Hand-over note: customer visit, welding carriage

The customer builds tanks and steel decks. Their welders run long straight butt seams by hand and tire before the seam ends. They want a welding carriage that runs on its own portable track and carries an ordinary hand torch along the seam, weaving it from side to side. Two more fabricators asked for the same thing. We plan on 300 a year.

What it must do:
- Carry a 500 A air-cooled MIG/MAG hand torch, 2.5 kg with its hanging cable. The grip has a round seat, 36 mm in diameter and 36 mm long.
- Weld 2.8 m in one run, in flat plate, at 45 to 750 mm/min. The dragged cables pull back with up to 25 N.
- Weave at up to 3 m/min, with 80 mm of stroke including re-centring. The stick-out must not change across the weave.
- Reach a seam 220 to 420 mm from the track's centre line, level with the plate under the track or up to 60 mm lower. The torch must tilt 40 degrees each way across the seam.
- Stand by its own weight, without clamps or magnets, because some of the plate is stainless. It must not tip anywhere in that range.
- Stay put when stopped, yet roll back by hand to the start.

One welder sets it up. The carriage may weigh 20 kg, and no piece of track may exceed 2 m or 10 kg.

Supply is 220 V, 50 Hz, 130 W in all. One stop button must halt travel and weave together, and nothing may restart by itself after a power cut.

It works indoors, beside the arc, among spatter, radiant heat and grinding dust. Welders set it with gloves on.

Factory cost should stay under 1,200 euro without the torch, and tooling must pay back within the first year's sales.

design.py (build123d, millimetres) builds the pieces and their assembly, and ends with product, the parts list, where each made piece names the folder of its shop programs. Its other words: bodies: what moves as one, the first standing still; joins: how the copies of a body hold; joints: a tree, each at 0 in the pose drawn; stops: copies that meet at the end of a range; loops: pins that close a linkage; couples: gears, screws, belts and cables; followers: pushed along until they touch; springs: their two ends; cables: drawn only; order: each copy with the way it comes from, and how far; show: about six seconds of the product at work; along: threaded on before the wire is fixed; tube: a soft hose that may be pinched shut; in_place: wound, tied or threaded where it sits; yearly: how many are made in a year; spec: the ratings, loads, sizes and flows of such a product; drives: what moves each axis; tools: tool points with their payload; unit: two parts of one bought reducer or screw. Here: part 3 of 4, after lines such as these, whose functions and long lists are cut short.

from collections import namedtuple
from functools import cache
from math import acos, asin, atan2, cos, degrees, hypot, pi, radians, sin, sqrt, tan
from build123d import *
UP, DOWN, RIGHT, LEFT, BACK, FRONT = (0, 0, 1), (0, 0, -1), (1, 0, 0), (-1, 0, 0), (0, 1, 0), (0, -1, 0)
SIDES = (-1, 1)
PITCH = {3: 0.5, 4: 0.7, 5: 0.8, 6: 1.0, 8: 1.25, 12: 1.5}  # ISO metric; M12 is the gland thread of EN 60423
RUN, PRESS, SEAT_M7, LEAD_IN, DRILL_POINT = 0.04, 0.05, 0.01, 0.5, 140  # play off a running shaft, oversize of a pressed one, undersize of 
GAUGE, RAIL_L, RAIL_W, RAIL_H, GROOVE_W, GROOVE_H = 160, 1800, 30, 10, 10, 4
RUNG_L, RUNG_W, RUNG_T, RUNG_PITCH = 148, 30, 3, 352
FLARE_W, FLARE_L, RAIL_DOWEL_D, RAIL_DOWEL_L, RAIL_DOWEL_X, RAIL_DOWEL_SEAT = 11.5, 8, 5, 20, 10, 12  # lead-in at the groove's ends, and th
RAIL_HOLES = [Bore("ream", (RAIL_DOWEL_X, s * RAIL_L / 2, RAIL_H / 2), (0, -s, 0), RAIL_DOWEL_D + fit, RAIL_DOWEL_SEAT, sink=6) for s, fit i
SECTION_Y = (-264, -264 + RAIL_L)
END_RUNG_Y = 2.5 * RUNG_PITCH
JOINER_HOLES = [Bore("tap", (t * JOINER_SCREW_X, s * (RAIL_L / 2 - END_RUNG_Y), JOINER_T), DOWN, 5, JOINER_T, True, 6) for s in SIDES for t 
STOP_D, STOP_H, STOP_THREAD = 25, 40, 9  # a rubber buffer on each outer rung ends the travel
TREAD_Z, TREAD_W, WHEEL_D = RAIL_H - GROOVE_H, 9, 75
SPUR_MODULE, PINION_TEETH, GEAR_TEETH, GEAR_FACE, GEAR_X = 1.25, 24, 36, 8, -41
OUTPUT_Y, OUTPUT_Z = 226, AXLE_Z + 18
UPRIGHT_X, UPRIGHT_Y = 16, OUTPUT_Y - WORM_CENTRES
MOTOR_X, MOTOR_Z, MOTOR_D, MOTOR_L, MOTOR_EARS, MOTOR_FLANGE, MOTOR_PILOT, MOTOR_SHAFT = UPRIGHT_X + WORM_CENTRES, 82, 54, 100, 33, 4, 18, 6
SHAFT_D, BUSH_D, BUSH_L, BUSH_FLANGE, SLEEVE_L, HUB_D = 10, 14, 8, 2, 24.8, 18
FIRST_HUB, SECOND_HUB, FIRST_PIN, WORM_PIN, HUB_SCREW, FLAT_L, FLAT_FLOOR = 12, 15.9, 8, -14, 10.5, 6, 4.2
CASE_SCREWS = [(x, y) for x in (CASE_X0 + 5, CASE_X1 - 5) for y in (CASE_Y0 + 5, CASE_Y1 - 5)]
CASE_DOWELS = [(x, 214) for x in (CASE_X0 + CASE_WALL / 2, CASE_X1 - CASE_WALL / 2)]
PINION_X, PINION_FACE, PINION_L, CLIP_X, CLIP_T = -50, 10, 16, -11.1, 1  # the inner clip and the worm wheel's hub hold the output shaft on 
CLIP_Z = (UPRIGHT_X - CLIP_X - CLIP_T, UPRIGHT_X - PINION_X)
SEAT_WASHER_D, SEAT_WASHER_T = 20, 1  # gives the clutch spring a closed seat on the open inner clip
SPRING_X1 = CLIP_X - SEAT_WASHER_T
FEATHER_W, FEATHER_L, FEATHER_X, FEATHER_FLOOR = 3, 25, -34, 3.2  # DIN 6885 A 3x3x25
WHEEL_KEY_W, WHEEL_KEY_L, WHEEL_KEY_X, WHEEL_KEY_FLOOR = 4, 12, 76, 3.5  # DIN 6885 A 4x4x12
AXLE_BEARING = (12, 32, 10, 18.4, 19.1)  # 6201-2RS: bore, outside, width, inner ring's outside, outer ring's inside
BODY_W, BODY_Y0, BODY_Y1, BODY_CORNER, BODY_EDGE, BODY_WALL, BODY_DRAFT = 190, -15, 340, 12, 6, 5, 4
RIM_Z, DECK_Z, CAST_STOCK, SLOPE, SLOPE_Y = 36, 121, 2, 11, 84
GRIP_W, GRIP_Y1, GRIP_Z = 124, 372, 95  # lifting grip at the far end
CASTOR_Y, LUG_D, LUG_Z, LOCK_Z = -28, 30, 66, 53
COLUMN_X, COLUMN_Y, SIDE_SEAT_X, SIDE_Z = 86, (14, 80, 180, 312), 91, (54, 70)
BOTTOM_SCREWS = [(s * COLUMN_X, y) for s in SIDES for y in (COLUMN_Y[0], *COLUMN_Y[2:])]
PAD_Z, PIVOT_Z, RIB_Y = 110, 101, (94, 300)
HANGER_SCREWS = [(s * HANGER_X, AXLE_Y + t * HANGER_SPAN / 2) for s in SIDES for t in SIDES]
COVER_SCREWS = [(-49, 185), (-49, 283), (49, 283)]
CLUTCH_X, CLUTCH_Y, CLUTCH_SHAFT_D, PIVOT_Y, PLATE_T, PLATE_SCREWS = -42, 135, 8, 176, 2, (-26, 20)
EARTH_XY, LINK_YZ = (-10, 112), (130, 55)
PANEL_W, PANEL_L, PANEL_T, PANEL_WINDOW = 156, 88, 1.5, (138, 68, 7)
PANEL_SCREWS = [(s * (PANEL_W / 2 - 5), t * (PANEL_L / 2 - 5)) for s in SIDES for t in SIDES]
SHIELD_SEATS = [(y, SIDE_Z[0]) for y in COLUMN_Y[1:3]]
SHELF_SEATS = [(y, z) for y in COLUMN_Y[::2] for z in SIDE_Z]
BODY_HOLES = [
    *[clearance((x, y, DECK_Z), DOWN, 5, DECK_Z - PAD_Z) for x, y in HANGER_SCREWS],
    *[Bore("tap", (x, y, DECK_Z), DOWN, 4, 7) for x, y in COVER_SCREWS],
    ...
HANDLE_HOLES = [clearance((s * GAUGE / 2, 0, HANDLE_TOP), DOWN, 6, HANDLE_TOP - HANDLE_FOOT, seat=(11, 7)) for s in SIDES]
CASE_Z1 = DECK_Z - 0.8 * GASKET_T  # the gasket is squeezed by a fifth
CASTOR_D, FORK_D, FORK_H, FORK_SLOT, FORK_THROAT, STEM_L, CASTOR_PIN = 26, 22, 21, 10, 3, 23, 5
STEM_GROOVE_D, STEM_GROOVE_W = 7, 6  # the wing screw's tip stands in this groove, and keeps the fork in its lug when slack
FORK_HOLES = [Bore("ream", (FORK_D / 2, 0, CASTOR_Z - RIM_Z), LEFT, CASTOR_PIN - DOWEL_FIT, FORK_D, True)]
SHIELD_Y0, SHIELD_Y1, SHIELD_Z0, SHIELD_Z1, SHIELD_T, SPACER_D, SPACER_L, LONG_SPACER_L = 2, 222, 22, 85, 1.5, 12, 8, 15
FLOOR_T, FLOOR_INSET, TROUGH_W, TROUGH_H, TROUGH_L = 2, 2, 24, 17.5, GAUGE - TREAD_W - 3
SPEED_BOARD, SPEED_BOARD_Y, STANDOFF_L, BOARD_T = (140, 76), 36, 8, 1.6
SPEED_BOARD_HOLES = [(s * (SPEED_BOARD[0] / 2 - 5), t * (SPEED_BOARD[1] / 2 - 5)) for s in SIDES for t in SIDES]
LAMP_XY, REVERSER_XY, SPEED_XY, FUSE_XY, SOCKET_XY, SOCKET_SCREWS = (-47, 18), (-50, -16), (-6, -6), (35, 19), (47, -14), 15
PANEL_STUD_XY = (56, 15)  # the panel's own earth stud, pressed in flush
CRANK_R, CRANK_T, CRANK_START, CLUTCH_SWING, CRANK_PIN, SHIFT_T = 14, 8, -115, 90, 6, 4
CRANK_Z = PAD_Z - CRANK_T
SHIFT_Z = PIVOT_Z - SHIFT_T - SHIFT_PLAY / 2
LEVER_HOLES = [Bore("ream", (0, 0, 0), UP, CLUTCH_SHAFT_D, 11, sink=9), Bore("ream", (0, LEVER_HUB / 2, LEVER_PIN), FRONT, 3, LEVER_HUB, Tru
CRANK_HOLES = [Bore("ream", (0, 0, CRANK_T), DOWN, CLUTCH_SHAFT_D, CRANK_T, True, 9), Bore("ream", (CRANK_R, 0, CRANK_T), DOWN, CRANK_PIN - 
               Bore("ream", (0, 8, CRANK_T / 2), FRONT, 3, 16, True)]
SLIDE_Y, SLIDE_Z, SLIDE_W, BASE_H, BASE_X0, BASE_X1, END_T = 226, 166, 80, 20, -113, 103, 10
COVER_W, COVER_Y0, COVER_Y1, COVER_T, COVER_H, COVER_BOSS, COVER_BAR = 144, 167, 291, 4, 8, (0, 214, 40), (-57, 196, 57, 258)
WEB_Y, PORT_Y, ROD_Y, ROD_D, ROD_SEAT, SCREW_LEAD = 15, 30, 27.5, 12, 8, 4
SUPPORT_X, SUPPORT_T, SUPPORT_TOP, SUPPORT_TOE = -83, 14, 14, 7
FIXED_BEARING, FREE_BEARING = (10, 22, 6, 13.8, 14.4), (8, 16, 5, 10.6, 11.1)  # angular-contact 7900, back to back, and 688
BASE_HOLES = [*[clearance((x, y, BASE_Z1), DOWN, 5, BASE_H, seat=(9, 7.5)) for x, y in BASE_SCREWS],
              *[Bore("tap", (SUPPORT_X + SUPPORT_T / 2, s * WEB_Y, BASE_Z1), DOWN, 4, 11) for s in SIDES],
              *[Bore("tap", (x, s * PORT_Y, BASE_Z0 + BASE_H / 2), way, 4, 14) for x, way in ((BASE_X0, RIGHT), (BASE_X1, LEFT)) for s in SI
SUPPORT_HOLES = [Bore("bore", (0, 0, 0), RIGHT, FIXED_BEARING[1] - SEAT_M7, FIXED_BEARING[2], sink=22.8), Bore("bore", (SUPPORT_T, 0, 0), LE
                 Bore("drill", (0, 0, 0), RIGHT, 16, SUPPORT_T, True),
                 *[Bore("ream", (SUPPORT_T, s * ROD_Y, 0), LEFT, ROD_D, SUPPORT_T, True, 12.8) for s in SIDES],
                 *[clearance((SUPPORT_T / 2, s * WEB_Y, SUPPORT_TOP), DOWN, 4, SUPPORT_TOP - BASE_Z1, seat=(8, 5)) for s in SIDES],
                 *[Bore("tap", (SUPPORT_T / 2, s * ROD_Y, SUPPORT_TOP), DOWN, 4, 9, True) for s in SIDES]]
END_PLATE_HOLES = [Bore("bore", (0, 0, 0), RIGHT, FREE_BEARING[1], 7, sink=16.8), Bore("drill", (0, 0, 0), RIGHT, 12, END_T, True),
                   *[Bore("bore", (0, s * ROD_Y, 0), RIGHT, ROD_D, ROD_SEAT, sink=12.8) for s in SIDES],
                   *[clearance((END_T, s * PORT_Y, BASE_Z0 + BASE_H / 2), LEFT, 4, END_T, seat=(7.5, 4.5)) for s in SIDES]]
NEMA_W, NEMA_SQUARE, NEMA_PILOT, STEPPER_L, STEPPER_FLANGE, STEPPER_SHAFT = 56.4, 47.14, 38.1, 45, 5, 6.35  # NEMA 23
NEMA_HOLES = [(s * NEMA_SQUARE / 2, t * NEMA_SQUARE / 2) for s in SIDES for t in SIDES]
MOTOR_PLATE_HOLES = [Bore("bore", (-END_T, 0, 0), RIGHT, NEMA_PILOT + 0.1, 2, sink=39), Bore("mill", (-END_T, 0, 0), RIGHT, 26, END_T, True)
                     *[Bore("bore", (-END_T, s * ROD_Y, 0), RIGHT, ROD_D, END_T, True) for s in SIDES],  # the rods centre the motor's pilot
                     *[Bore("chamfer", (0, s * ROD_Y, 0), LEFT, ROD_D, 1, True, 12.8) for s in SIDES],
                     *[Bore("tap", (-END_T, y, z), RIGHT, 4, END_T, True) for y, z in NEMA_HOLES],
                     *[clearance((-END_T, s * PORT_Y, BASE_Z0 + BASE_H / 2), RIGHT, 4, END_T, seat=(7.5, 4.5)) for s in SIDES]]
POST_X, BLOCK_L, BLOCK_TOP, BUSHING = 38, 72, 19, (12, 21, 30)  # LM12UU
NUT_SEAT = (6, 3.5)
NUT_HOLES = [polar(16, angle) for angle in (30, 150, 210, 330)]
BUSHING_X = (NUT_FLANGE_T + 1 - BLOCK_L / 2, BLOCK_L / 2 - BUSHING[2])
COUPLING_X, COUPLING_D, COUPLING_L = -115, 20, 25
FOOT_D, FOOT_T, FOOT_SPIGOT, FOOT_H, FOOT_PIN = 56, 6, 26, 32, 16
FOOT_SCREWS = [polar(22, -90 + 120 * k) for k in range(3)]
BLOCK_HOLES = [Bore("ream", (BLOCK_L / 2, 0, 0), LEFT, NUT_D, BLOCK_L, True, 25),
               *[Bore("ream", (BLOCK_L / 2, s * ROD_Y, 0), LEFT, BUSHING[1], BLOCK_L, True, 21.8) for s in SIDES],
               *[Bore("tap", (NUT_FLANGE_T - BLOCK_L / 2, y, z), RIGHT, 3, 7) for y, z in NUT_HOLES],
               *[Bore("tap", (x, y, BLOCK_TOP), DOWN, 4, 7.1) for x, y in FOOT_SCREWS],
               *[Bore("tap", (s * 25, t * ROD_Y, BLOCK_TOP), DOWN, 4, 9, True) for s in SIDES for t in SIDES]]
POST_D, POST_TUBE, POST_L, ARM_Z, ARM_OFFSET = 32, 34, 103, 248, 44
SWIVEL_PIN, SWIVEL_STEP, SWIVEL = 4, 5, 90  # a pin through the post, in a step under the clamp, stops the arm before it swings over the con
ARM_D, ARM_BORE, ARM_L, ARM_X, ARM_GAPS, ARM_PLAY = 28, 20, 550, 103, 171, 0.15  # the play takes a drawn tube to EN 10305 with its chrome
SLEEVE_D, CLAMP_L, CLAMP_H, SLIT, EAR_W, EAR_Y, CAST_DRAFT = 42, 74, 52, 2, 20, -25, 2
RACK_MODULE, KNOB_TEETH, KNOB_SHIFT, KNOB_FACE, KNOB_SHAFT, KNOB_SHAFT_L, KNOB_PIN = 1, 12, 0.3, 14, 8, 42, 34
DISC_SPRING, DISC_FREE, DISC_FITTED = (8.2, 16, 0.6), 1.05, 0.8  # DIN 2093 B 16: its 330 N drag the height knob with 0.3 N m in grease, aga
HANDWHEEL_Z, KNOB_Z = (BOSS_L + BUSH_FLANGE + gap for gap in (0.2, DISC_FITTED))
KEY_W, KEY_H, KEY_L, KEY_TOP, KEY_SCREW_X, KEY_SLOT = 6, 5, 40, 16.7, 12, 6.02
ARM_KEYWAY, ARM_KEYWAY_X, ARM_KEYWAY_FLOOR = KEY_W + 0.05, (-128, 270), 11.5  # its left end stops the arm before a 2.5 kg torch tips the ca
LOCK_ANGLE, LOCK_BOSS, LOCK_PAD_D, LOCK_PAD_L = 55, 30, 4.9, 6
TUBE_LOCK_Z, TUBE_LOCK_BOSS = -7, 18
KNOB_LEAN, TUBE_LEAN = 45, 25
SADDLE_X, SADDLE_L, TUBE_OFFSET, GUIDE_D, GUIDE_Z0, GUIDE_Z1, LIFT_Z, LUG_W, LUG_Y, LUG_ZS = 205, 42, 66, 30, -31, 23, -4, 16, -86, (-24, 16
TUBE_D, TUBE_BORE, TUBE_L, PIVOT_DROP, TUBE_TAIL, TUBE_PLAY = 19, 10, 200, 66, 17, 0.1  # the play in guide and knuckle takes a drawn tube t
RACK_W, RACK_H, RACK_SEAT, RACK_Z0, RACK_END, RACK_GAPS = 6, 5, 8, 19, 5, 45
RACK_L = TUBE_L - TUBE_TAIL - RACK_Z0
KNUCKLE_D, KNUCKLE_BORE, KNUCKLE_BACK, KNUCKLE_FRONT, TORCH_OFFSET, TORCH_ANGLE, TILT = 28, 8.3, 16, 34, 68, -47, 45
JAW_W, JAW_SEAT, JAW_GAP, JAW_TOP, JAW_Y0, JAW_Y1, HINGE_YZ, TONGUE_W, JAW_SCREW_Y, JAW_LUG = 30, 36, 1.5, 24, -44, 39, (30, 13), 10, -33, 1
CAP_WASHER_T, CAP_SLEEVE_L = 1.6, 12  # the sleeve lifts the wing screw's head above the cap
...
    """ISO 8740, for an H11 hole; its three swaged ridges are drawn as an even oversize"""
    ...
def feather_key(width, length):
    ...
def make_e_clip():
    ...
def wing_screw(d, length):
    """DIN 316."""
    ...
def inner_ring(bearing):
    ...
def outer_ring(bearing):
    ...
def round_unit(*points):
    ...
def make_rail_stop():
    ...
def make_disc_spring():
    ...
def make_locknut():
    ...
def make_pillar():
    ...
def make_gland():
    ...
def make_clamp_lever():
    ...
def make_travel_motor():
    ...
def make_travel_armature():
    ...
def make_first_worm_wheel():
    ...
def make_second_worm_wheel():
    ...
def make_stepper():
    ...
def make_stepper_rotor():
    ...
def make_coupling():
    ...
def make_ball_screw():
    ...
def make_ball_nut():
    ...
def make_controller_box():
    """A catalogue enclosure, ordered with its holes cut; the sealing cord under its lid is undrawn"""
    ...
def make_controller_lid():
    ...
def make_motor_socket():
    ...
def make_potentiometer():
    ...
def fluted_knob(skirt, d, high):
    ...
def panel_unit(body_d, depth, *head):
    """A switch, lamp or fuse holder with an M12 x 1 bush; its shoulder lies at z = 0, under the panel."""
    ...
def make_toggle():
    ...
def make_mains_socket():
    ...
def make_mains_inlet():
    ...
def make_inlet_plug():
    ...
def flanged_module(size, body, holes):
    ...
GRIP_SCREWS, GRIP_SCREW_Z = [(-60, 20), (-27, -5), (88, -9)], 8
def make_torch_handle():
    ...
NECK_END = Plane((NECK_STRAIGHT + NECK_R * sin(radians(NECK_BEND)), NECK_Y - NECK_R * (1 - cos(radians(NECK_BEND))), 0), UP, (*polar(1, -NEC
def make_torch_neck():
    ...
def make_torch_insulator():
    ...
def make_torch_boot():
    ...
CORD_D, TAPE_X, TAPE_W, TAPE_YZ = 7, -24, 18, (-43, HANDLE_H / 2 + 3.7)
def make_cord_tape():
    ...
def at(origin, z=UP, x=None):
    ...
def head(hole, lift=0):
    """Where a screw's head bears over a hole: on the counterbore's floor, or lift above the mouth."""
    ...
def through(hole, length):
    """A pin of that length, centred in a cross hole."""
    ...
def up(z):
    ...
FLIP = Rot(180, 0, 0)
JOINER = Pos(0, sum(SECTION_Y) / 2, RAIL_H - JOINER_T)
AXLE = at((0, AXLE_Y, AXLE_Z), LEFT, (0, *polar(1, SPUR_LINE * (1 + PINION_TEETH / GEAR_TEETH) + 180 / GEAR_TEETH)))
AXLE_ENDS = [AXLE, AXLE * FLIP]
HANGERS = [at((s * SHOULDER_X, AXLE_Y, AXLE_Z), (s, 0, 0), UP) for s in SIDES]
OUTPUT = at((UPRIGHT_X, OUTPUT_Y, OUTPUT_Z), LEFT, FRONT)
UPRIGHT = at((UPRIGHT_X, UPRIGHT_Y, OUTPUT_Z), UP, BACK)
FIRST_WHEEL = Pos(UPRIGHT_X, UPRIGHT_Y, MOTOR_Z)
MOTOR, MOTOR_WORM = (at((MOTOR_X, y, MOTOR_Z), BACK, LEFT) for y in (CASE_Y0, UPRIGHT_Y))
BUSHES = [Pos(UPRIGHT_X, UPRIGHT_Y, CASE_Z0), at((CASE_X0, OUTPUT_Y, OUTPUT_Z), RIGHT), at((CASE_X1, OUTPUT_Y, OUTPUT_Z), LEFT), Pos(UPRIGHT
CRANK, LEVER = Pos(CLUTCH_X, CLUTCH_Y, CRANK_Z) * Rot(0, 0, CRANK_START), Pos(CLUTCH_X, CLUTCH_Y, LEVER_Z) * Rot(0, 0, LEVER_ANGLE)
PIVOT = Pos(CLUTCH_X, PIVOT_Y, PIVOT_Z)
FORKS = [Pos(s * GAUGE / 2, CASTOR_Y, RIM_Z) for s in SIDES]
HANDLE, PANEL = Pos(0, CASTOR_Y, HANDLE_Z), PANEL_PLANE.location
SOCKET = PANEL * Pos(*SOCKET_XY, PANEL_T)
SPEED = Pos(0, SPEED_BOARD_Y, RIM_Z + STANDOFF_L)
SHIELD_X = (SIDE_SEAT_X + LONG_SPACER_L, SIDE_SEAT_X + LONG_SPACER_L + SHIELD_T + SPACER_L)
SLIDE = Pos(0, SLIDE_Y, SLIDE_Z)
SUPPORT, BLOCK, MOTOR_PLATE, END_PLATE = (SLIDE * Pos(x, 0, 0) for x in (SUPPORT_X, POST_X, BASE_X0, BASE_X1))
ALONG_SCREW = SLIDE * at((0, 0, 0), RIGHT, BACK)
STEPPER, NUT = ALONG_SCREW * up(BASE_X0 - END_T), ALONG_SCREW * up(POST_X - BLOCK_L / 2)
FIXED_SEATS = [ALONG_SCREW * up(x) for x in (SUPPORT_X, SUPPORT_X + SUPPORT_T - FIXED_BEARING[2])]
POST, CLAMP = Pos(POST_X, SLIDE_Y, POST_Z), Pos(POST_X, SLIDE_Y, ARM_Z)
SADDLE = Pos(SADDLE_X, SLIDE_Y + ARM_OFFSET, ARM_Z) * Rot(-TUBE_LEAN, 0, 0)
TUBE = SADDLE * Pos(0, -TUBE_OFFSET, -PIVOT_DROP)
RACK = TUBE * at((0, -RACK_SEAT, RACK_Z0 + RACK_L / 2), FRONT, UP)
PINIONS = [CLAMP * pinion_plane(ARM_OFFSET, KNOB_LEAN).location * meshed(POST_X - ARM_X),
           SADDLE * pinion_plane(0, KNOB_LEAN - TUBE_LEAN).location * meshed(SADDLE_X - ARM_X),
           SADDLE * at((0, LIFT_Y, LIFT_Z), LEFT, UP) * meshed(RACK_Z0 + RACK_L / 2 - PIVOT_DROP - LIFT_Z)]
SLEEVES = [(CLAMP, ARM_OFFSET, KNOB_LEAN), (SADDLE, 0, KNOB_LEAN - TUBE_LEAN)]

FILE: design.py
KEYS = [place * key_plane(y, lean).location * up(KEY_TOP) for place, y, lean in SLEEVES]
LOCKS = [place * lock_plane(y, lean).location * up(ARM_D / 2) for place, y, lean in SLEEVES]
KNUCKLE = TUBE * at((0, 0, 0), FRONT, RIGHT)
TORCH = KNUCKLE * up(TORCH_OFFSET) * Rot(0, 0, TORCH_ANGLE)
NOZZLE = TORCH * NECK_END.location
BOX = Pos(BOX_X, BOX_Y, BOX_Z)
LID = BOX * up(BOX_H + LID_H)
BALLAST_AT = Pos(BOX_X, BOX_Y + BALLAST_Y, SHELF_Z - SHELF_T - BALLAST[2])
EARTHS = [Pos(*EARTH_XY, PIVOT_Z) * FLIP, BOX * Pos(*BOX_EARTH_XY), PANEL * Pos(*PANEL_STUD_XY) * FLIP]  # the coats are masked under the tags
LINK = head(BODY_HOLES[-1])
INLET, OUTLET = (BOX * BOX_SIDE.location * Pos(-y, z) for y, z in (INLET_YZ, OUTLET_YZ))
LOGIC, SUPPLY_AT, DRIVER_AT = (BOX * Pos(*xy, MODULE_Z) for xy in (LOGIC_XY, SUPPLY_XY, DRIVER_XY))

if __name__ == "__main__":
    rail_bar, rung, end_rung, rail_stop, bush = make_rail_bar(), make_rung(), make_end_rung(), make_rail_stop(), make_bush()
    wheel, hanger, fork, castor, shield, spacer, long_spacer = make_drive_wheel(), make_axle_hanger(), make_castor_fork(), make_castor_wheel(), make_heat_shield(), make_spacer(), make_long_spacer()
    rod, key, lock_pad, pinion, pinion_bush, handwheel = make_guide_rod(), make_arm_key(), make_lock_pad(), make_rack_pinion(), make_pinion_bush(), make_handwheel()
    e_clip, pillar, pot, toggle, dial_knob = make_e_clip(), make_pillar(), make_potentiometer(), make_toggle(), fluted_knob(27, 22, 19)
    assembly = Compound(children=[
        *[Pos(s * GAUGE / 2, y, 0) * rail_bar for y in SECTION_Y for s in SIDES],  # Rail bar
        *[Pos(0, y + (k - 1.5) * RUNG_PITCH, RAIL_H) * rung for y in SECTION_Y for k in range(4)],  # Rung
        *[Pos(0, y + s * END_RUNG_Y, RAIL_H) * end_rung for y in SECTION_Y for s in SIDES],  # End rung
        *[Pos(s * GAUGE / 2, SECTION_Y[0], 0) * head(RAIL_HOLES[1], -RAIL_DOWEL_SEAT) * pin(RAIL_DOWEL_D, RAIL_DOWEL_L) for s in SIDES],  # Rail dowel
        JOINER * make_rail_joiner(),  # Rail joiner-1
        *[JOINER * head(h, RUNG_T) * screw("ISO10642", 5, 10) for h in JOINER_HOLES],  # Joiner screw
        *[Pos(0, y + s * END_RUNG_Y, RAIL_H + RUNG_T) * rail_stop for y, s in zip(SECTION_Y, SIDES)],  # Rail stop
        *[Pos(0, y + s * END_RUNG_Y, RAIL_H) * FLIP * screw("ISO7380", 6, 10) for y, s in zip(SECTION_Y, SIDES)],  # Stop screw
        make_body(),  # Body-1
        HANDLE * make_handle(),  # Handle-1
        *[HANDLE * head(h) * screw("ISO4762", 6, 25) for h in HANDLE_HOLES],  # Handle screw
        HANDLE * Pos(TAPE_X, 0, 0) * make_cord_tape(),  # Cord tape-1
        up(DECK_Z) * make_gear_cover(),  # Gear cover-1
        *[Pos(x, y, DECK_Z + COVER_T) * screw("ISO7045", 4, 10) for x, y in COVER_SCREWS],  # Cover screw
        make_gear_case(),  # Gear case-1
        up(CASE_Z1) * make_case_gasket(),  # Case gasket-1
        *[Pos(x, y, CASE_Z1 - 6) * pin(3, 12) for x, y in CASE_DOWELS],  # Case dowel
        *[Pos(x, y, DECK_Z + COVER_T) * screw("ISO7045", 4, 12) for x, y in CASE_SCREWS],  # Case screw
        *[place * bush for place in BUSHES],  # Bush
        MOTOR * make_travel_motor(),  # Travel motor-1
        MOTOR * make_travel_armature(),  # Travel armature-1
        *[MOTOR * Pos(s * MOTOR_EARS, 0, -MOTOR_FLANGE) * FLIP * screw("ISO4762", 4, 12) for s in SIDES],  # Motor screw
        MOTOR_WORM * make_motor_worm(),  # Motor worm-1
        MOTOR_WORM * through(MOTOR_WORM_HOLES[0], 10) * grooved_pin(2, 10),  # Worm pin-1
        UPRIGHT * make_worm_shaft(),  # Worm shaft-1
        FIRST_WHEEL * make_first_worm_wheel(),  # First worm wheel-1
        OUTPUT * make_second_worm_wheel(),  # Second worm wheel-1
        FIRST_WHEEL * through(FIRST_WHEEL_HOLES[0], 16) * grooved_pin(3, 16),  # Hub pin-1
        OUTPUT * at((0, FLAT_FLOOR + 5, HUB_SCREW), BACK) * screw("ISO4026", 4, 5),  # Hub set screw-1
        FIRST_WHEEL * up(FIRST_HUB) * make_thrust_sleeve(),  # Thrust sleeve-1
        OUTPUT * make_output_shaft(),  # Output shaft-1
        OUTPUT * at((FEATHER_FLOOR, 0, UPRIGHT_X - FEATHER_X), RIGHT, UP) * feather_key(FEATHER_W, FEATHER_L),  # Feather key-1
        *[OUTPUT * up(z) * e_clip for z in CLIP_Z],  # Shaft clip
        at((PINION_X, OUTPUT_Y, OUTPUT_Z), RIGHT, FRONT) * make_clutch_pinion(),  # Clutch pinion-1
        at((PINION_X + PINION_L, OUTPUT_Y, OUTPUT_Z), RIGHT) * make_clutch_spring(),  # Clutch spring-1
        at((SPRING_X1, OUTPUT_Y, OUTPUT_Z), RIGHT) * ring(SHAFT_D, SEAT_WASHER_D, SEAT_WASHER_T),  # Seat washer-1
        AXLE * make_axle(),  # Axle-1
        AXLE * up(-GEAR_X) * make_axle_gear(),  # Axle gear-1
        AXLE * through(AXLE_PIN_HOLES[0], 24) * grooved_pin(4, 24),  # Gear pin-1
        *[end * up(GAUGE / 2) * wheel for end in AXLE_ENDS],  # Drive wheel
        *[end * at((WHEEL_KEY_FLOOR, 0, WHEEL_KEY_X), RIGHT, UP) * feather_key(WHEEL_KEY_W, WHEEL_KEY_L) for end in AXLE_ENDS],  # Wheel key
        *[end * up((GAUGE + TREAD_W) / 2) * ring(4.3, 16, 1.5) for end in AXLE_ENDS],  # Wheel washer
        *[end * up((GAUGE + TREAD_W) / 2 + 1.5) * screw("ISO7380", 4, 10) for end in AXLE_ENDS],  # Wheel screw
        *[place * hanger for place in HANGERS],  # Axle hanger
        *[place * inner_ring(AXLE_BEARING) for place in HANGERS],  # Axle bearing inner
        *[place * outer_ring(AXLE_BEARING) for place in HANGERS],  # Axle bearing outer
        *[Pos(x, y, DECK_Z + COVER_T) * screw("ISO7045", 5, 25) for x, y in HANGER_SCREWS],  # Hanger screw
        *[place * fork for place in FORKS],  # Castor fork
        *[place * through(FORK_HOLES[0], 0) * castor for place in FORKS],  # Castor wheel
        *[place * through(FORK_HOLES[0], 20) * pin(CASTOR_PIN, 20) for place in FORKS],  # Castor pin
        *[at((s * GAUGE / 2, CASTOR_Y - STEM_GROOVE_D / 2 - 16, LOCK_Z), FRONT, (1, 0, -s)) * wing_screw(5, 16) for s in SIDES],  # Castor wing screw
        Pos(CLUTCH_X, CLUTCH_Y, DECK_Z) * make_clutch_plate(),  # Clutch plate-1
        *[Pos(CLUTCH_X, CLUTCH_Y + y, DECK_Z + PLATE_T) * screw("ISO7045", 3, 6) for y in PLATE_SCREWS],  # Plate screw
        Pos(CLUTCH_X, CLUTCH_Y, DECK_Z + PLATE_T) * ring(8.4, 16, 0.5),  # Wave washer-1
        Pos(CLUTCH_X, CLUTCH_Y, CRANK_Z) * make_clutch_shaft(),  # Clutch shaft-1
        LEVER * make_clutch_lever(),  # Clutch lever-1
        CRANK * make_clutch_crank(),  # Clutch crank-1
        *[place * through(holes[-1], 16) * grooved_pin(3, 16) for place, holes in ((CRANK, CRANK_HOLES), (LEVER, LEVER_HOLES))],  # Clutch pin
        CRANK * Pos(CRANK_R, 0, -5) * pin(CRANK_PIN, 12),  # Crank pin-1
        Pos(CLUTCH_X, PIVOT_Y, SHIFT_Z) * make_shift_lever(),  # Shift lever-1
        PIVOT * make_lever_pivot(),  # Lever pivot-1
        PIVOT * up(-6) * FLIP * screw("ISO4762", 5, 16),  # Pivot screw-1
        Pos(40, 132, DECK_Z) * make_rating_plate(),  # Rating plate-1
        PANEL * make_travel_panel(),  # Travel panel-1
        *[PANEL * Pos(*xy, PANEL_T) * screw("ISO7045", 3, 6) for xy in PANEL_SCREWS],  # Panel screw
        PANEL * Pos(*LAMP_XY) * panel_unit(15, 20, (9, 7), (7, 10), (0, 11)),  # Pilot lamp-1
        PANEL * Pos(*REVERSER_XY) * toggle,  # Reversing switch-1
        PANEL * Pos(*FUSE_XY) * panel_unit(15, 26, (11, 7), (11, 14), (0, 14)),  # Fuse holder-1
        *[PANEL * Pos(*xy, PANEL_T) * nut(12, 14, 2.5) for xy in (LAMP_XY, REVERSER_XY, FUSE_XY)],  # Panel nut
        PANEL * Pos(*SPEED_XY) * pot,  # Speed potentiometer-1
        PANEL * Pos(*SPEED_XY, PANEL_T) * nut(7, 10, 2),  # Speed nut-1
        PANEL * Pos(*SPEED_XY, PANEL_T + 0.7) * dial_knob,  # Speed knob-1
        SOCKET * make_mains_socket(),  # Mains socket-1
        *[SOCKET * Pos(s * SOCKET_SCREWS, 0, 3) * screw("ISO7045", 3, 10) for s in SIDES],  # Socket screw
        *[SOCKET * Pos(s * SOCKET_SCREWS, 0, -PANEL_T) * FLIP * nut(3, 5.5, 4) for s in SIDES],  # Socket nut
        SOCKET * round_unit((0, 2), (20, 2), (20, 12), (23, 12), (23, 34), (21, 35), (21, 44), (22, 45), (21, 53), (13, 57), (10, 64), (0, 64)),  # Mains plug-1
        *[place * ring(4.3, 10, TAG_T) for place in EARTHS],  # Earth tag
        *[place * up(TAG_T) * ring(4.3, 8, LOCK_WASHER_T) for place in EARTHS],  # Earth lock washer
        *[place * up(TAG_T + LOCK_WASHER_T) * screw("ISO7045", 4, 8) for place in EARTHS[:2]],  # Earth screw
        EARTHS[2] * up(-PANEL_T) * round_unit((0, 0), (4, 0), (4, 9.5), (3, 10), (0, 10)),  # Earth stud-1
        EARTHS[2] * up(TAG_T + LOCK_WASHER_T) * nut(4, 7, 3.2),  # Earth nut-1
        LINK * round_unit((0, -7), (12, -7), (12, 0), (17, 0), (17, 4), (12, 4), (12, 14), (0, 14)),  # Link socket-1
        LINK * round_unit((12, 4), (15, 4), (15, 26), (13, 27), (13, 38), (8, 44), (0, 44), (0, 14), (12, 14)),  # Link plug-1
        up(RIM_Z - FLOOR_T) * make_bottom_cover(),  # Bottom cover-1
        *[Pos(x, y, RIM_Z - FLOOR_T) * FLIP * screw("ISO7045", 4, 8) for x, y in BOTTOM_SCREWS],  # Bottom screw
        SPEED * make_speed_board(),  # Speed board-1
        *[SPEED * Pos(*xy, -STANDOFF_L) * nut(3, 5.5, STANDOFF_L) for xy in SPEED_BOARD_HOLES],  # Standoff
        *[SPEED * Pos(*xy, -STANDOFF_L - FLOOR_T) * FLIP * screw("ISO7045", 3, 6) for xy in SPEED_BOARD_HOLES],  # Standoff screw
        *[SPEED * Pos(*xy, BOARD_T) * screw("ISO7045", 3, 5) for xy in SPEED_BOARD_HOLES],  # Board screw
        *[at((x, 0, 0), RIGHT, BACK) * shield for x in SHIELD_X],  # Heat shield
        *[at((SIDE_SEAT_X, *yz), RIGHT) * long_spacer for yz in SHIELD_SEATS],  # Long spacer
        *[at((SHIELD_X[0] + SHIELD_T, *yz), RIGHT) * spacer for yz in SHIELD_SEATS],  # Spacer
        *[at((-SIDE_SEAT_X, *yz), LEFT) * spacer for yz in SHELF_SEATS],  # Spacer
        *[at((SHIELD_X[1] + SHIELD_T, *yz), RIGHT) * screw("ISO7380", 5, 35) for yz in SHIELD_SEATS],  # Shield screw
        SLIDE * make_slide_base(),  # Slide base-1
        *[SLIDE * head(h) * screw("ISO4762", 5, 20) for h in BASE_HOLES if h.seat],  # Base screw
        SUPPORT * make_bearing_block(),  # Bearing block-1
        *[SUPPORT * head(h) * screw("ISO4762", 4, 35) for h in SUPPORT_HOLES if h.seat],  # Bearing block screw
        *[SUPPORT * Pos(SUPPORT_T / 2, s * ROD_Y, ROD_D / 2 + 6) * screw("ISO4026", 4, 6) for s in SIDES],  # Rod set screw
        *[place * inner_ring(FIXED_BEARING) for place in FIXED_SEATS],  # Fixed bearing inner
        *[place * outer_ring(FIXED_BEARING) for place in FIXED_SEATS],  # Fixed bearing outer
        FIXED_SEATS[0] * up(FIXED_BEARING[2]) * make_bearing_spacer(),  # Bearing spacer-1
        ALONG_SCREW * up(BASE_X1 + 1) * inner_ring(FREE_BEARING),  # Free bearing inner-1
        ALONG_SCREW * up(BASE_X1 + 1) * outer_ring(FREE_BEARING),  # Free bearing outer-1
        ALONG_SCREW * make_ball_screw(),  # Ball screw-1
        ALONG_SCREW * up(SUPPORT_X) * make_locknut(),  # Locknut-1
        NUT * make_ball_nut(),  # Ball nut-1
        *[NUT * Pos(*xy, NUT_SEAT[1]) * FLIP * screw("ISO4762", 3, 8) for xy in NUT_HOLES],  # Nut screw
        BLOCK * make_moving_block(),  # Moving block-1
        *[BLOCK * at((x, s * ROD_Y, 0), RIGHT) * ring(BUSHING[0] + RUN, *BUSHING[1:]) for x in BUSHING_X for s in SIDES],  # Ball bushing
        *[BLOCK * Pos(*h.at[:2], BUSHING[1] / 2 + 6) * screw("ISO4026", 4, 6) for h in BLOCK_HOLES[-4:]],  # Bushing set screw
        *[MOTOR_PLATE * at((1 - ROD_SEAT, s * ROD_Y, 0), RIGHT) * rod for s in SIDES],  # Guide rod
        END_PLATE * make_end_plate(),  # End plate-1
        *[END_PLATE * head(h) * screw("ISO4762", 4, 16) for h in END_PLATE_HOLES if h.seat],  # End plate screw
        MOTOR_PLATE * make_motor_plate(),  # Motor plate-1
        *[MOTOR_PLATE * head(h) * screw("ISO4762", 4, 16) for h in MOTOR_PLATE_HOLES if h.seat],  # Motor plate screw
        ALONG_SCREW * up(COUPLING_X) * make_coupling(),  # Coupling-1
        STEPPER * make_stepper(),  # Stepper-1
        STEPPER * make_stepper_rotor(),  # Stepper rotor-1
        *[STEPPER * Pos(*xy, -STEPPER_FLANGE) * FLIP * screw("ISO4762", 4, 12) for xy in NEMA_HOLES],  # Stepper screw
        POST * up(-FOOT_T) * make_post_foot(),  # Post foot-1
        *[POST * Pos(*xy) * screw("ISO4762", 4, 12) for xy in FOOT_SCREWS],  # Foot screw
        POST * make_post(),  # Post-1
        POST * through(POST_HOLES[0], 30) * grooved_pin(4, 30),  # Post pin-1
        POST * head(POST_HOLES[1], -31) * grooved_pin(SWIVEL_PIN, 35),  # Swivel pin-1
        CLAMP * make_cross_clamp(),  # Cross clamp-1
        CLAMP * at((EAR_W / 2, EAR_Y, 0), RIGHT, (0, -0.3, -1)) * make_clamp_lever(),  # Clamping lever-1
        Pos(ARM_X, SLIDE_Y + ARM_OFFSET, ARM_Z) * Rot(-90 - KNOB_LEAN, 0, 0) * make_cross_arm(),  # Cross arm-1
        SADDLE * make_height_housing(),  # Height housing-1
        *[place * key for place in KEYS],  # Arm key
        *[place * head(h) * screw("ISO7045", 3, 8) for place, holes in ((CLAMP, CROSS_CLAMP_HOLES), (SADDLE, SADDLE_HOLES)) for h in holes[4:6]],  # Key screw
        *[place * lock_pad for place in LOCKS],  # Lock pad
        *[place * up(LOCK_PAD_L + 12) * wing_screw(6, 12) for place in LOCKS],  # Arm wing screw
        *[place * pinion for place in PINIONS],  # Rack pinion
        *[place * pinion_bush for place in PINIONS],  # Pinion bush
        *[place * up(HANDWHEEL_Z) * handwheel for place in PINIONS[:2]],  # Handwheel
        PINIONS[2] * up(KNOB_Z - DISC_FITTED) * make_disc_spring(),  # Disc spring-1
        PINIONS[2] * up(KNOB_Z) * make_height_knob(),  # Height knob-1
        *[place * through(KNOB_PINION_HOLES[0], 16) * grooved_pin(3, 16) for place in PINIONS],  # Knob pin
        *[SADDLE * at((LUG_W / 2, LUG_Y, z), RIGHT, (0, 1, 0.6)) * wing_screw(4, 16) for z in LUG_ZS],  # Guide wing screw
        SADDLE * at((TUBE_D / 2 + 10, -TUBE_OFFSET, TUBE_LOCK_Z), RIGHT, (0, 1, 0.4)) * wing_screw(4, 10),  # Tube wing screw-1
        TUBE * make_height_tube(),  # Height tube-1
        RACK * make_height_rack(),  # Height rack-1
        RACK * at(RACK_HOLES[0].at, DOWN) * grooved_pin(3, 8),  # Rack pin-1
        RACK * head(RACK_HOLES[1]) * screw("ISO4762", 3, 8),  # Rack screw-1
        KNUCKLE * make_knuckle(),  # Knuckle-1
        KNUCKLE * at((TUBE_D / 2 + 5, 0, 0), RIGHT) * screw("ISO4026", 4, 5),  # Knuckle set screw-1
        KNUCKLE * up(-KNUCKLE_BACK) * FLIP * ring(8.4, 16, 1.6),  # Tilt washer-1
        KNUCKLE * up(-KNUCKLE_BACK - 1.6) * FLIP * screw("ISO4017", 8, 65),  # Tilt bolt-1
        TORCH * make_torch_cradle(),  # Torch cradle-1
        TORCH * make_torch_cap(),  # Torch cap-1
        TORCH * through(HINGE_HOLE, JAW_W) * pin(6, JAW_W),  # Hinge pin-1
        TORCH * Pos(0, JAW_SCREW_Y, JAW_LUG) * ring(6.4, 18, CAP_WASHER_T),  # Cap washer-1
        TORCH * Pos(0, JAW_SCREW_Y, JAW_LUG + CAP_WASHER_T) * make_cap_sleeve(),  # Cap sleeve-1
        TORCH * Pos(0, JAW_SCREW_Y, JAW_LUG + CAP_WASHER_T + CAP_SLEEVE_L) * Rot(0, 0, -25) * wing_screw(6, 40),  # Cap wing screw-1
        TORCH * make_torch_handle(),  # Torch handle-1
        *[TORCH * Pos(*xy, GRIP_SCREW_Z) * screw("ISO7045", 3, 6) for xy in GRIP_SCREWS],  # Torch screw
        TORCH * make_torch_boot(),  # Torch cable guard-1
        TORCH * make_torch_neck(),  # Torch neck-1
        NOZZLE * make_torch_insulator(),  # Torch insulator-1
        NOZZLE * round_unit((12, 54), (23, 54), (23, 78), (22, 79), (22, 108), (19, 124), (16, 124), (19, 108), (19, 72), (12, 72)),  # Torch nozzle-1
        NOZZLE * round_unit((0, 92), (8, 92), (8, 116), (4, 122), (1.2, 122), (1.2, ARC_REACH), (0, ARC_REACH)),  # Torch contact tip-1
        Pos(SHELF_X, BOX_Y, SHELF_Z) * make_shelf(),  # Shelf-1
        *[at((SHELF_X - SHELF_T, *yz), LEFT) * screw("ISO4762", 5, 25) for yz in SHELF_SEATS],  # Shelf screw
        BALLAST_AT * make_ballast(),  # Ballast-1
        *[BALLAST_AT * head(h) * screw("ISO4762", 4, 16) for h in BALLAST_HOLES],  # Ballast screw
        BOX * make_controller_box(),  # Controller box-1
        BOX * up(-BOX_PLATE_T) * make_box_plate(),  # Box plate-1
        *[BOX * Pos(*xy, BOX_WALL) * pillar for xy in PILLARS],  # Pillar
        *[BOX * Pos(*xy) * screw("ISO7045", 4, 10) for xy in BOX_SCREWS],  # Box screw
        BOX * Pos(*BOX_GLAND_XY) * FLIP * make_gland(),  # Box gland-1
        BOX * Pos(*BOX_GLAND_XY, BOX_WALL) * nut(12, 17, 5),  # Gland nut-1
        SUPPLY_AT * flanged_module(SUPPLY, (SUPPLY[0], 87), SUPPLY_HOLES),  # Power supply-1
        DRIVER_AT * flanged_module(DRIVER, (68, DRIVER[1]), DRIVER_HOLES),  # Stepper driver-1
        LOGIC * make_logic_board(),  # Logic board-1
        *[BOX * Pos(*xy, MODULE_Z + BOARD_T) * screw("ISO7045", 3, 6) for xy in PILLARS],  # Module screw
        INLET * make_mains_inlet(),  # Mains inlet-1
        *[INLET * Pos(s * INLET_SPAN / 2, 0, 3) * screw("ISO7045", 3, 10) for s in SIDES],  # Inlet screw
        *[INLET * Pos(s * INLET_SPAN / 2, 0, -BOX_WALL) * FLIP * nut(3, 5.5, 4) for s in SIDES],  # Inlet nut
        INLET * up(3) * make_inlet_plug(),  # Inlet plug-1
        OUTLET * make_motor_socket(),  # Motor socket-1
        OUTLET * up(-BOX_WALL) * FLIP * nut(OUTLET_D, 17, 3),  # Motor socket nut-1
        OUTLET * round_unit((13, 3), (18, 3), (18, 15), (13, 16), (13, 32), (16, 33), (16, 43), (11, 47), (0, 47), (0, 10), (13, 10)),  # Motor plug-1
        LID * make_controller_lid(),  # Controller lid-1
        LID * make_lid_overlay(),  # Lid overlay-1
        *[LID * Pos(*xy) * screw("TAPPING", 3.5, 22) for xy in LID_SCREWS],  # Lid screw
        *[LID * Pos(*xy, -BOX_WALL) * pot for xy in POT_XY],  # Weave potentiometer

        *[LID * Pos(*xy, OVERLAY[2]) * nut(7, 10, 2) for xy in POT_XY],  # Weave nut
        *[LID * Pos(*xy, OVERLAY[2] + 0.7) * dial_knob for xy in POT_XY],  # Weave knob
        LID * Pos(*STOP_XY, -BOX_WALL) * panel_unit(15, 14, (6, 7), (6, 13), (11, 14), (11, 18), (7, 20), (0, 20)),  # Stop button-1
        LID * Pos(*SHIFT_XY, -BOX_WALL) * toggle,  # Centring switch-1
        LID * Pos(*START_XY, -BOX_WALL) * panel_unit(15, 14, (7, 7), (6, 13), (0, 14)),  # Start button-1
        *[LID * Pos(*xy, OVERLAY[2]) * nut(12, 17, 2.5) for xy in (STOP_XY, SHIFT_XY, START_XY)],  # Lid nut
    ])


# ---------------------------------------------------------------- The product
def c(*names):
    """Copies by name: "Pin" is Pin-1, "Pin*3" is Pin-1 to Pin-3, "Pin-2" and "@group" stand as they are."""
    return [copy for name in names for stem, _, count in [name.partition("*")]
            for copy in ([name] if "-" in name or "@" in name else [f"{stem}-{k + 1}" for k in range(int(count or 1))])]


def point(place, *local):
    return [round(v, 3) for v in (place * Pos(*(local or (0, 0, 0)))).position]


def way(place, local=UP):
    return [round(v, 6) for v in (place * Pos(*local)).position - place.position]


def made(material, finish, *names):
    return {name: {"folder": name.lower().replace(" ", "_"), "material": material, "finish": finish} for name in names}


def bought(what, *names, **more):
    return {name: {"bought": what, **more} for name in names}


def thread(male, d, pitch, z0, z1):
    return [{"male": male, "d": d, "pitch": pitch, "from": [0, 0, z0], "to": [0, 0, z1]}]


def joined(how, host, *names):
    return [[copy, *c(host), how] for copy in c(*names)]


def joint(name, kind, on, moves, place, axis=UP, **more):
    return {"name": name, "type": kind, "on": on, "moves": moves, "at": point(place), "axis": way(place, axis), **more}


def put(side, travel, *names, **more):
    return {"put": c(*names), "from": list(side), "travel": travel, **more}


def group(name, first, *steps):
    return {"group": name, "steps": [{"put": c(*first.split(", "))}, *steps]}


def cable(d, finish, *points):
    """A cable through points on the carriage, or (body, point) elsewhere."""
    stops = [p if isinstance(p[0], str) else ("carriage", p) for p in points]
    spots = [Vector(*p) for _, p in stops]
    legs = [(b - a).normalized() for a, b in zip(spots, spots[1:])]
    return {"d": d, "finish": finish, "through": [[body, list(p), [round(v, 3) for v in (a + b).normalized()]] for (body, p), a, b in zip(stops, [legs[0], *legs], [*legs, legs[-1]])]}


def leads(d, colours, pitch, *points):
    """Wires side by side along one way, pitch apart."""
    return [cable(d, f"{colour} plastic", *(point(Pos(Vector(pitch) * (k - (len(colours) - 1) / 2)), *p) for p in points)) for k, colour in enumerate(colours)]


def bight(place, r=8):
    """A loop of slack: out along y above the place, and back below it."""
    return point(place, 0, -r, r), point(place), point(place, 0, -r, -r)


def pad(place, xy, rise):
    """A board's plug, and the point above it where its wires turn."""
    return point(place, *xy, BOARD_T), point(place, *xy, rise)


TORCH_UNIT, MOTOR_UNIT = "MIG/MAG hand torch 500 A, air-cooled", "brushed DC motor ZYT261, 110 V 24 W 3800 rpm"
STEPPER_UNIT, SCREW_UNIT = "stepper motor NEMA 23, two-phase, 2.8 A, 0.6 N m", "ball screw SFK1204 with nut, ends machined"
TRAVEL = [SECTION_Y[0] - END_RUNG_Y + STOP_D / 2 - BODY_Y0, SECTION_Y[1] + END_RUNG_Y - STOP_D / 2 - GRIP_Y1]
WEAVE = [SUPPORT_X + SUPPORT_T - POST_X + BLOCK_L / 2, BASE_X1 - POST_X - BLOCK_L / 2]
SLEEVE_GAP = SADDLE_X - SADDLE_L / 2 - POST_X - CLAMP_L / 2
CROSS_FEED = [-SLEEVE_GAP, ARM_X + ARM_KEYWAY_X[1] - KEY_L / 2 - SADDLE_X]
REACH = [-SLEEVE_GAP - CROSS_FEED[1], POST_X - KEY_L / 2 - ARM_X - ARM_KEYWAY_X[0]]
HEIGHT = [GUIDE_Z1 + PIVOT_DROP - RACK_Z0 - RACK_L + RACK_END + 2.6, GUIDE_Z0 + PIVOT_DROP - KNUCKLE_D / 2]
RACK_RATIO, WHEEL_RATIO = pi * RACK_MODULE * KNOB_TEETH / 360, 360 / (pi * WHEEL_D)
MAINS_PITCH = (2 * PLUG_PITCH["VH"], 0, 0)  # JST VH with its middle pin left out
LOGIC_PITCH = {plug: (1.5, PLUG_PITCH[series], 0) for plug, series in LOGIC_SERIES.items()}
LID_LEADS = [(POT_XY[0], 9, "width", -41, 3), (POT_XY[1], 9, "speed", -8, 3), (POT_XY[2], 9, "left dwell", -35, 3), (POT_XY[3], 9, "right dwell", -13, 3),  # place, depth, plug, x of the bight, cores
             (SHIFT_XY, 18, "shift", -30, 3), (START_XY, 14, "start", -18, 2), (STOP_XY, 14, "stop", -23, 2)]
PLATED = {"finish": "zinc steel", "material": "steel"}

product = {
    "name": "Rail-mounted welding carriage with weave slide",
    "yearly": 300,
    "pieces": {
        **made("mild steel S235", "#6c7178 paint", "Rail bar", "Rung", "End rung", "Rail joiner"),
        **made("aluminium A356", "#dcdcc4 paint", "Body", "Handle"),
        **made("aluminium 6061-T6", "#dcdcc4 paint", "Gear cover"),
        **made("aluminium A356", "aluminium", "Cross clamp", "Height housing"),
        **made("aluminium 6061-T6", "aluminium", "Gear case", "Axle hanger", "Clutch lever", "Spacer", "Long spacer", "Cap sleeve", "Post foot", "Handwheel", "Height knob", "Knuckle", "Torch cradle", "Torch cap"),
        **made("aluminium 6061-T6", "#20262e paint", "Bearing block", "End plate", "Motor plate", "Moving block"),
        **made("aluminium 6063-T6", "aluminium", "Slide base"),
        **made("aluminium 5052-H32", "aluminium", "Clutch plate", "Rating plate", "Travel panel"),
        **made("phosphor bronze", "bronze", "Bush", "Pinion bush"),
        **made("brass C360", "brass", "Arm key", "Lock pad"),
        **made("brass C360", "nickel", "Height rack"),
        **made("alloy steel 42CrMo4", "steel", "Clutch pinion", "Axle gear", "Rack pinion"),
        **made("case-hardening steel 16MnCr5", "steel", "Motor worm", "Worm shaft"),
        **made("steel C45", "blackened steel", "Output shaft", "Axle", "Drive wheel", "Castor wheel"),
        **made("free-cutting steel 11SMnPb30", "zinc steel", "Castor fork"),
        **made("free-cutting steel 11SMnPb30", "blackened steel", "Thrust sleeve", "Bearing spacer", "Clutch shaft", "Clutch crank", "Lever pivot"),
        **made("mild steel S235", "blackened steel", "Shift lever"),
        **made("mild steel S235", "chrome", "Post", "Cross arm", "Height tube"),
        **made("mild steel S235", "black paint", "Shelf", "Box plate", "Ballast"),
        **made("galvanised steel DX51D", "zinc steel", "Heat shield", "Bottom cover"),
        **made("hardened shaft steel", "steel", "Guide rod"),
        **made("spring steel", "steel", "Clutch spring"),
        **made("rubber NBR", "black rubber", "Case gasket"),
        **made("PET", "#5c626c plastic", "Lid overlay"),
        **made("FR4", "green plastic", "Speed board", "Logic board"),
        **bought("ISO10642 M5x10", "Joiner screw"), **bought("ISO7380 M6x10", "Stop screw"), **bought("ISO7380 M5x35", "Shield screw"), **bought("ISO7380 M4x10", "Wheel screw"),
        **bought("ISO4762 M6x25", "Handle screw"), **bought("ISO4762 M5x20", "Base screw"), **bought("ISO4762 M5x25", "Shelf screw"), **bought("ISO4762 M5x16", "Pivot screw"), **bought("ISO4762 M4x16", "End plate screw", "Motor plate screw", "Ballast screw"),
        **bought("ISO4762 M4x35", "Bearing block screw"), **bought("ISO4762 M4x12", "Stepper screw", "Foot screw", "Motor screw"), **bought("ISO4762 M3x8", "Rack screw", "Nut screw"),
        **bought("ISO7045 M5x25", "Hanger screw"), **bought("ISO7045 M4x12", "Case screw"), **bought("ISO7045 M4x10", "Cover screw", "Box screw"), **bought("ISO7045 M4x8", "Bottom screw", "Earth screw"),
        **bought("ISO7045 M3x10", "Inlet screw", "Socket screw"), **bought("ISO7045 M3x8", "Key screw"), **bought("ISO7045 M3x6", "Panel screw", "Plate screw", "Standoff screw", "Module screw"), **bought("ISO7045 M3x5", "Board screw"),
        **bought("TAPPING 3.5x22", "Lid screw"), **bought("ISO4017 M8x65", "Tilt bolt"),
        **bought("ISO4026 M4x6", "Rod set screw", "Bushing set screw"), **bought("ISO4026 M4x5", "Knuckle set screw", "Hub set screw"), **bought("ISO10511 M3", "Socket nut", "Inlet nut"),
        **bought("ISO2338 3x12", "Case dowel"), **bought("ISO2338 5x20", "Castor pin", "Rail dowel"), **bought("ISO2338 6x12", "Crank pin"), **bought("ISO2338 6x30", "Hinge pin"),
        **{name: {"bought": f"grooved pin ISO 8740 {size}", "finish": "steel", "material": "steel"} for name, size in (
            ("Worm pin", "2x10"), ("Rack pin", "3x8"), ("Hub pin", "3x16"), ("Clutch pin", "3x16"), ("Knob pin", "3x16"), ("Gear pin", "4x24"), ("Post pin", "4x30"), ("Swivel pin", "4x35"))},
        **bought("ISO7089 M8", "Tilt washer"), **bought("DIN137 M8", "Wave washer"), **bought("DIN6799 8", "Shaft clip"), **bought("GLAND M12", "Box gland"), **bought("STUD M4x10", "Earth stud"), **bought("ISO4032 M4", "Earth nut"),
        **bought("BEARING 6201", "Axle bearing inner", "Axle bearing outer"), **bought("BEARING 688", "Free bearing inner", "Free bearing outer"),
        **bought("sealed angular-contact ball bearing 7900 A, 10 x 22 x 6", "Fixed bearing inner", "Fixed bearing outer", finish="steel", material="steel"),
        **bought("large washer 4.3 x 16 x 1.5", "Wheel washer", **PLATED), **bought("large washer 6.4 x 18 x 1.6", "Cap washer", **PLATED),
        **bought("shim washer 10 x 20 x 1", "Seat washer", finish="steel", material="steel"),
        **bought("parallel key DIN 6885 A 3x3x25", "Feather key", finish="steel", material="steel"), **bought("parallel key DIN 6885 A 4x4x12", "Wheel key", finish="steel", material="steel"),
        **{name: {"bought": f"wing screw DIN 316 M{d}x{length}", **PLATED, "threads": thread(True, d, PITCH[d], 0, -length)}
           for name, d, length in (("Guide wing screw", 4, 16), ("Tube wing screw", 4, 10), ("Castor wing screw", 5, 16), ("Arm wing screw", 6, 12), ("Cap wing screw", 6, 40))},
        **bought("adjustable clamping lever with screw M6x25", "Clamping lever", **PLATED, grams=40, threads=thread(True, 6, 1, 0, -25)),
        **bought("self-locking bearing lock nut M10x0.75", "Locknut", finish="blackened steel", material="steel", threads=thread(False, 10, 0.75, 0, -5.5)),
        **bought("hexagon spacer M3 x 8, tapped through", "Standoff", finish="brass", material="brass", threads=thread(False, 3, 0.5, 0, STANDOFF_L)),
        **bought("hexagon spacer M3 x 8 with stud", "Pillar", finish="brass", material="brass", threads=thread(True, 3, 0.5, 0, -8) + thread(False, 3, 0.5, STANDOFF_L, 2)),
        **bought("panel nut M12x1, 14 across", "Panel nut", **PLATED, threads=thread(False, 12, 1, 0, 2.5)),
        **bought("panel nut M13x1 for SP13", "Motor socket nut", finish="black plastic", material="PA6", threads=thread(False, OUTLET_D, 1, 0, 3)),
        **bought("panel nut M12x1, 17 across", "Lid nut", **PLATED, threads=thread(False, 12, 1, 0, 2.5)),
        **bought("panel nut M7x0.75", "Speed nut", "Weave nut", **PLATED, threads=thread(False, 7, 0.75, 0, 2)),
        **bought("gland locknut M12x1.5", "Gland nut", finish="black plastic", material="PA6", threads=thread(False, 12, 1.5, 0, 5)),
        **bought("linear ball bushing LM12UU", "Ball bushing", finish="steel", material="steel", grams=42),
        **bought("throated bronze worm wheel, module 1, 30 teeth, right hand, bore 10 H7", "First worm wheel", finish="bronze", material="phosphor bronze"),
        **bought("throated bronze worm wheel, module 1.25, 23 teeth, right hand, bore 10 H7, hub tapped M4", "Second worm wheel", finish="bronze", material="phosphor bronze",
                 threads=[{"male": False, "d": 4, "pitch": PITCH[4], "from": [0, HUB_D / 2, HUB_SCREW], "to": [0, SHAFT_D / 2, HUB_SCREW]}]),
        **bought(SCREW_UNIT, "Ball screw", finish="steel", material="steel", grams=170, threads=thread(True, 10, 0.75, SUPPORT_X - 6.5, SUPPORT_X + 1)),
        **bought(SCREW_UNIT, "Ball nut", finish="steel", material="steel", grams=90),
        **bought("clamp coupling 20 x 25, bores 6.35 and 8", "Coupling", finish="aluminium", material="aluminium", grams=16),
        **bought(STEPPER_UNIT, "Stepper", finish="black paint", material="steel", grams=400), **bought(STEPPER_UNIT, "Stepper rotor", finish="steel", material="steel", grams=130),
        **bought(MOTOR_UNIT, "Travel motor", finish="black paint", material="steel", grams=750), **bought(MOTOR_UNIT, "Travel armature", finish="steel", material="steel", grams=400),
        **bought("cermet rotary potentiometer 47 k linear, 350 V, insulated shaft", "Speed potentiometer", **PLATED, grams=9, threads=thread(True, 7, 0.75, 0, 6.5)),
        **bought("rotary potentiometer 10 k", "Weave potentiometer", **PLATED, grams=9, threads=thread(True, 7, 0.75, 0, 6.5)),
        **bought("push-on knob 27 mm", "Speed knob", "Weave knob", finish="black plastic", material="ABS"),
        **{name: {"bought": what, "finish": finish, "material": "PA6", "grams": grams, "threads": thread(True, 12, 1, 0, 7)} for name, what, finish, grams in (
            ("Pilot lamp", "neon pilot lamp 230 V 0.3 W", "#40181c plastic", 8), ("Fuse holder", "panel fuse holder with fuse 250 V T630mA", "black plastic", 10),
            ("Reversing switch", "toggle switch, two-pole on-off-on, 250 V 6 A", "black plastic", 28), ("Centring switch", "toggle switch (on)-off-(on) with boot", "black plastic", 25),
            ("Stop button", "latching stop button, normally closed, 24 V 3 A", "#c02848 plastic", 12), ("Start button", "push button switch, 24 V 1 A", "white plastic", 10))},
        **bought("three-pole flange inlet socket with pins, 250 V 10 A, with cap", "Mains socket", finish="#202a36 plastic", material="PA6", grams=25),
        **bought("three-pole round plug with shrouded female contacts, 250 V 10 A, with cord grip", "Mains plug", finish="#243448 plastic", material="PA6", grams=35),
        **bought("mains inlet IEC 60320 C14, 250 V 10 A", "Mains inlet", finish="black plastic", material="PA6", grams=15),
        **bought("angled cord connector IEC 60320 C13", "Inlet plug", finish="black plastic", material="PVC", grams=25),
        **bought("four-pole panel socket SP13, 5 A", "Motor socket", finish="black plastic", material="PA6", grams=6, threads=thread(True, OUTLET_D, 1, 0, -8)),
        **bought("four-pole cable plug SP13, 5 A", "Motor plug", finish="#5a6ad8 plastic", material="PA6", grams=12),
        **bought("earth ring terminal M4", "Earth tag", finish="brass", material="brass"), **bought("toothed lock washer DIN 6798 A 4.3", "Earth lock washer", **PLATED),
        **bought("M12 panel socket, 24 V 4 A, with fixing thread M12x1.5", "Link socket", finish="nickel", material="brass", grams=14, threads=thread(True, 12, PITCH[12], 0, -7)),
        **bought("M12 cable plug, 24 V 4 A", "Link plug", finish="black plastic", material="PA6", grams=12),
        **bought("rubber buffer 25 x 40 with steel insert M6", "Rail stop", finish="black rubber", material="rubber", grams=35, threads=thread(False, 6, 1, 0, STOP_THREAD)),
        **bought(f"disc spring DIN 2093 B 16, free height {DISC_FREE}", "Disc spring", finish="blackened steel", material="spring steel", flexible=True),
        **bought("self-fusing rubber tape 18 mm", "Cord tape", finish="black rubber", material="rubber"),
        **bought("catalogue enclosure 200 x 112 x 66, ABS V0: base", "Controller box", finish="black plastic", material="ABS V0"),
        **bought("catalogue enclosure 200 x 112 x 66, ABS V0: lid", "Controller lid", finish="black plastic", material="ABS V0"),
        **bought("encapsulated power supply, 230 V to 24 V 3.75 A, with input fuse", "Power supply", finish="black plastic", material="PBT-GF30", grams=220),
        **bought("microstepping driver 24 V 2.2 A", "Stepper driver", finish="black paint", material="aluminium", grams=100),
        **{name: {"bought": TORCH_UNIT, "finish": finish, "material": material, "grams": grams} for name, finish, material, grams in (
            ("Torch handle", "#94645e plastic", "PA6-GF30", 380), ("Torch screw", "zinc steel", "steel", 0.6), ("Torch cable guard", "#55524f rubber", "rubber", 140), ("Torch neck", "#34445c plastic", "copper", 210),
            ("Torch insulator", "#9a8478 plastic", "bakelite", 8), ("Torch nozzle", "nickel", "copper", 85), ("Torch contact tip", "copper", "copper", 12))},
    },
    # Knobs, toggles and buttons move inside their bought units, the castor forks turn once their wing screws are slack, and the torch cap swings 110 degrees
    # on its pin once its wing screw is out; each is listed with the body that it is fast to at work
    "bodies": {
        "rail": c("Rail bar*4", "Rung*8", "End rung*4", "Rail dowel*2", "Rail joiner", "Joiner screw*4", "Rail stop*2", "Stop screw*2"),
        "carriage": c("Body", "Handle", "Handle screw*2", "Cord tape", "Gear cover", "Cover screw*3", "Gear case", "Case gasket", "Case dowel*2", "Case screw*4", "Bush*4", "Travel motor", "Motor screw*2",
                      "Axle hanger*2", "Axle bearing outer*2", "Hanger screw*4", "Castor fork*2", "Castor pin*2", "Castor wing screw*2", "Clutch plate", "Plate screw*2", "Wave washer", "Lever pivot", "Pivot screw",
                      "Rating plate", "Travel panel", "Panel screw*4", "Pilot lamp", "Reversing switch", "Fuse holder", "Panel nut*3", "Speed potentiometer", "Speed nut", "Speed knob", "Mains socket",
                      "Socket screw*2", "Socket nut*2", "Mains plug", "Earth tag*3", "Earth lock washer*3", "Earth screw*2", "Earth stud", "Earth nut", "Link socket", "Link plug",
                      "Bottom cover", "Bottom screw*6", "Speed board", "Standoff*4", "Standoff screw*4", "Board screw*4",
                      "Heat shield*2", "Long spacer*2", "Spacer*6", "Shield screw*2", "Slide base", "Base screw*4", "Bearing block", "Bearing block screw*2", "Rod set screw*2", "Fixed bearing outer*2",
                      "Free bearing outer", "Guide rod*2", "End plate", "End plate screw*2", "Motor plate", "Motor plate screw*2", "Stepper", "Stepper screw*4", "Shelf", "Shelf screw*4", "Ballast", "Ballast screw*4", "Controller box",
                      "Box plate", "Pillar*8", "Box screw*4", "Box gland", "Gland nut", "Power supply", "Stepper driver", "Logic board", "Module screw*8", "Mains inlet", "Inlet screw*2", "Inlet nut*2", "Inlet plug", "Motor socket",
                      "Motor socket nut", "Motor plug", "Controller lid", "Lid overlay", "Lid screw*4", "Weave potentiometer*4", "Weave nut*4", "Weave knob*4", "Stop button", "Centring switch", "Start button", "Lid nut*3"),
        "axle": c("Axle", "Axle gear", "Gear pin", "Drive wheel*2", "Wheel key*2", "Wheel washer*2", "Wheel screw*2", "Axle bearing inner*2"),
        "left castor": c("Castor wheel-1"), "right castor": c("Castor wheel-2"),
        "output shaft": c("Output shaft", "Second worm wheel", "Hub set screw", "Feather key", "Shaft clip*2", "Seat washer", "Clutch spring"),
        "clutch pinion": c("Clutch pinion"),
        "worm shaft": c("Worm shaft", "First worm wheel", "Hub pin", "Thrust sleeve"),
        "armature": c("Travel armature", "Motor worm", "Worm pin"),
        "clutch lever": c("Clutch lever", "Clutch shaft", "Clutch crank", "Clutch pin*2", "Crank pin"),
        "shift lever": c("Shift lever"),
        "ball screw": c("Ball screw", "Locknut", "Bearing spacer", "Fixed bearing inner*2", "Free bearing inner", "Coupling", "Stepper rotor"),
        "block": c("Moving block", "Ball nut", "Nut screw*4", "Ball bushing*4", "Bushing set screw*4", "Post foot", "Foot screw*3", "Post", "Post pin", "Swivel pin"),
        "cross clamp": c("Cross clamp", "Clamping lever", "Arm key-1", "Key screw*2", "Lock pad-1", "Arm wing screw-1", "Pinion bush-1"),
        "arm": c("Cross arm"),
        "height housing": c("Height housing", "Arm key-2", "Key screw-3", "Key screw-4", "Lock pad-2", "Arm wing screw-2", "Pinion bush-2", "Pinion bush-3", "Disc spring", "Guide wing screw*2", "Tube wing screw"),
        "tube": c("Height tube", "Height rack", "Rack pin", "Rack screw", "Knuckle", "Knuckle set screw"),
        "torch": c("Torch cradle", "Torch cap", "Hinge pin", "Cap washer", "Cap sleeve", "Cap wing screw", "Tilt bolt", "Tilt washer", "Torch handle", "Torch screw*3", "Torch cable guard", "Torch neck", "Torch insulator", "Torch nozzle", "Torch contact tip"),
        "reach wheel": c("Rack pinion-1", "Handwheel-1", "Knob pin-1"), "cross feed wheel": c("Rack pinion-2", "Handwheel-2", "Knob pin-2"), "height knob": c("Rack pinion-3", "Height knob", "Knob pin-3"),
    },
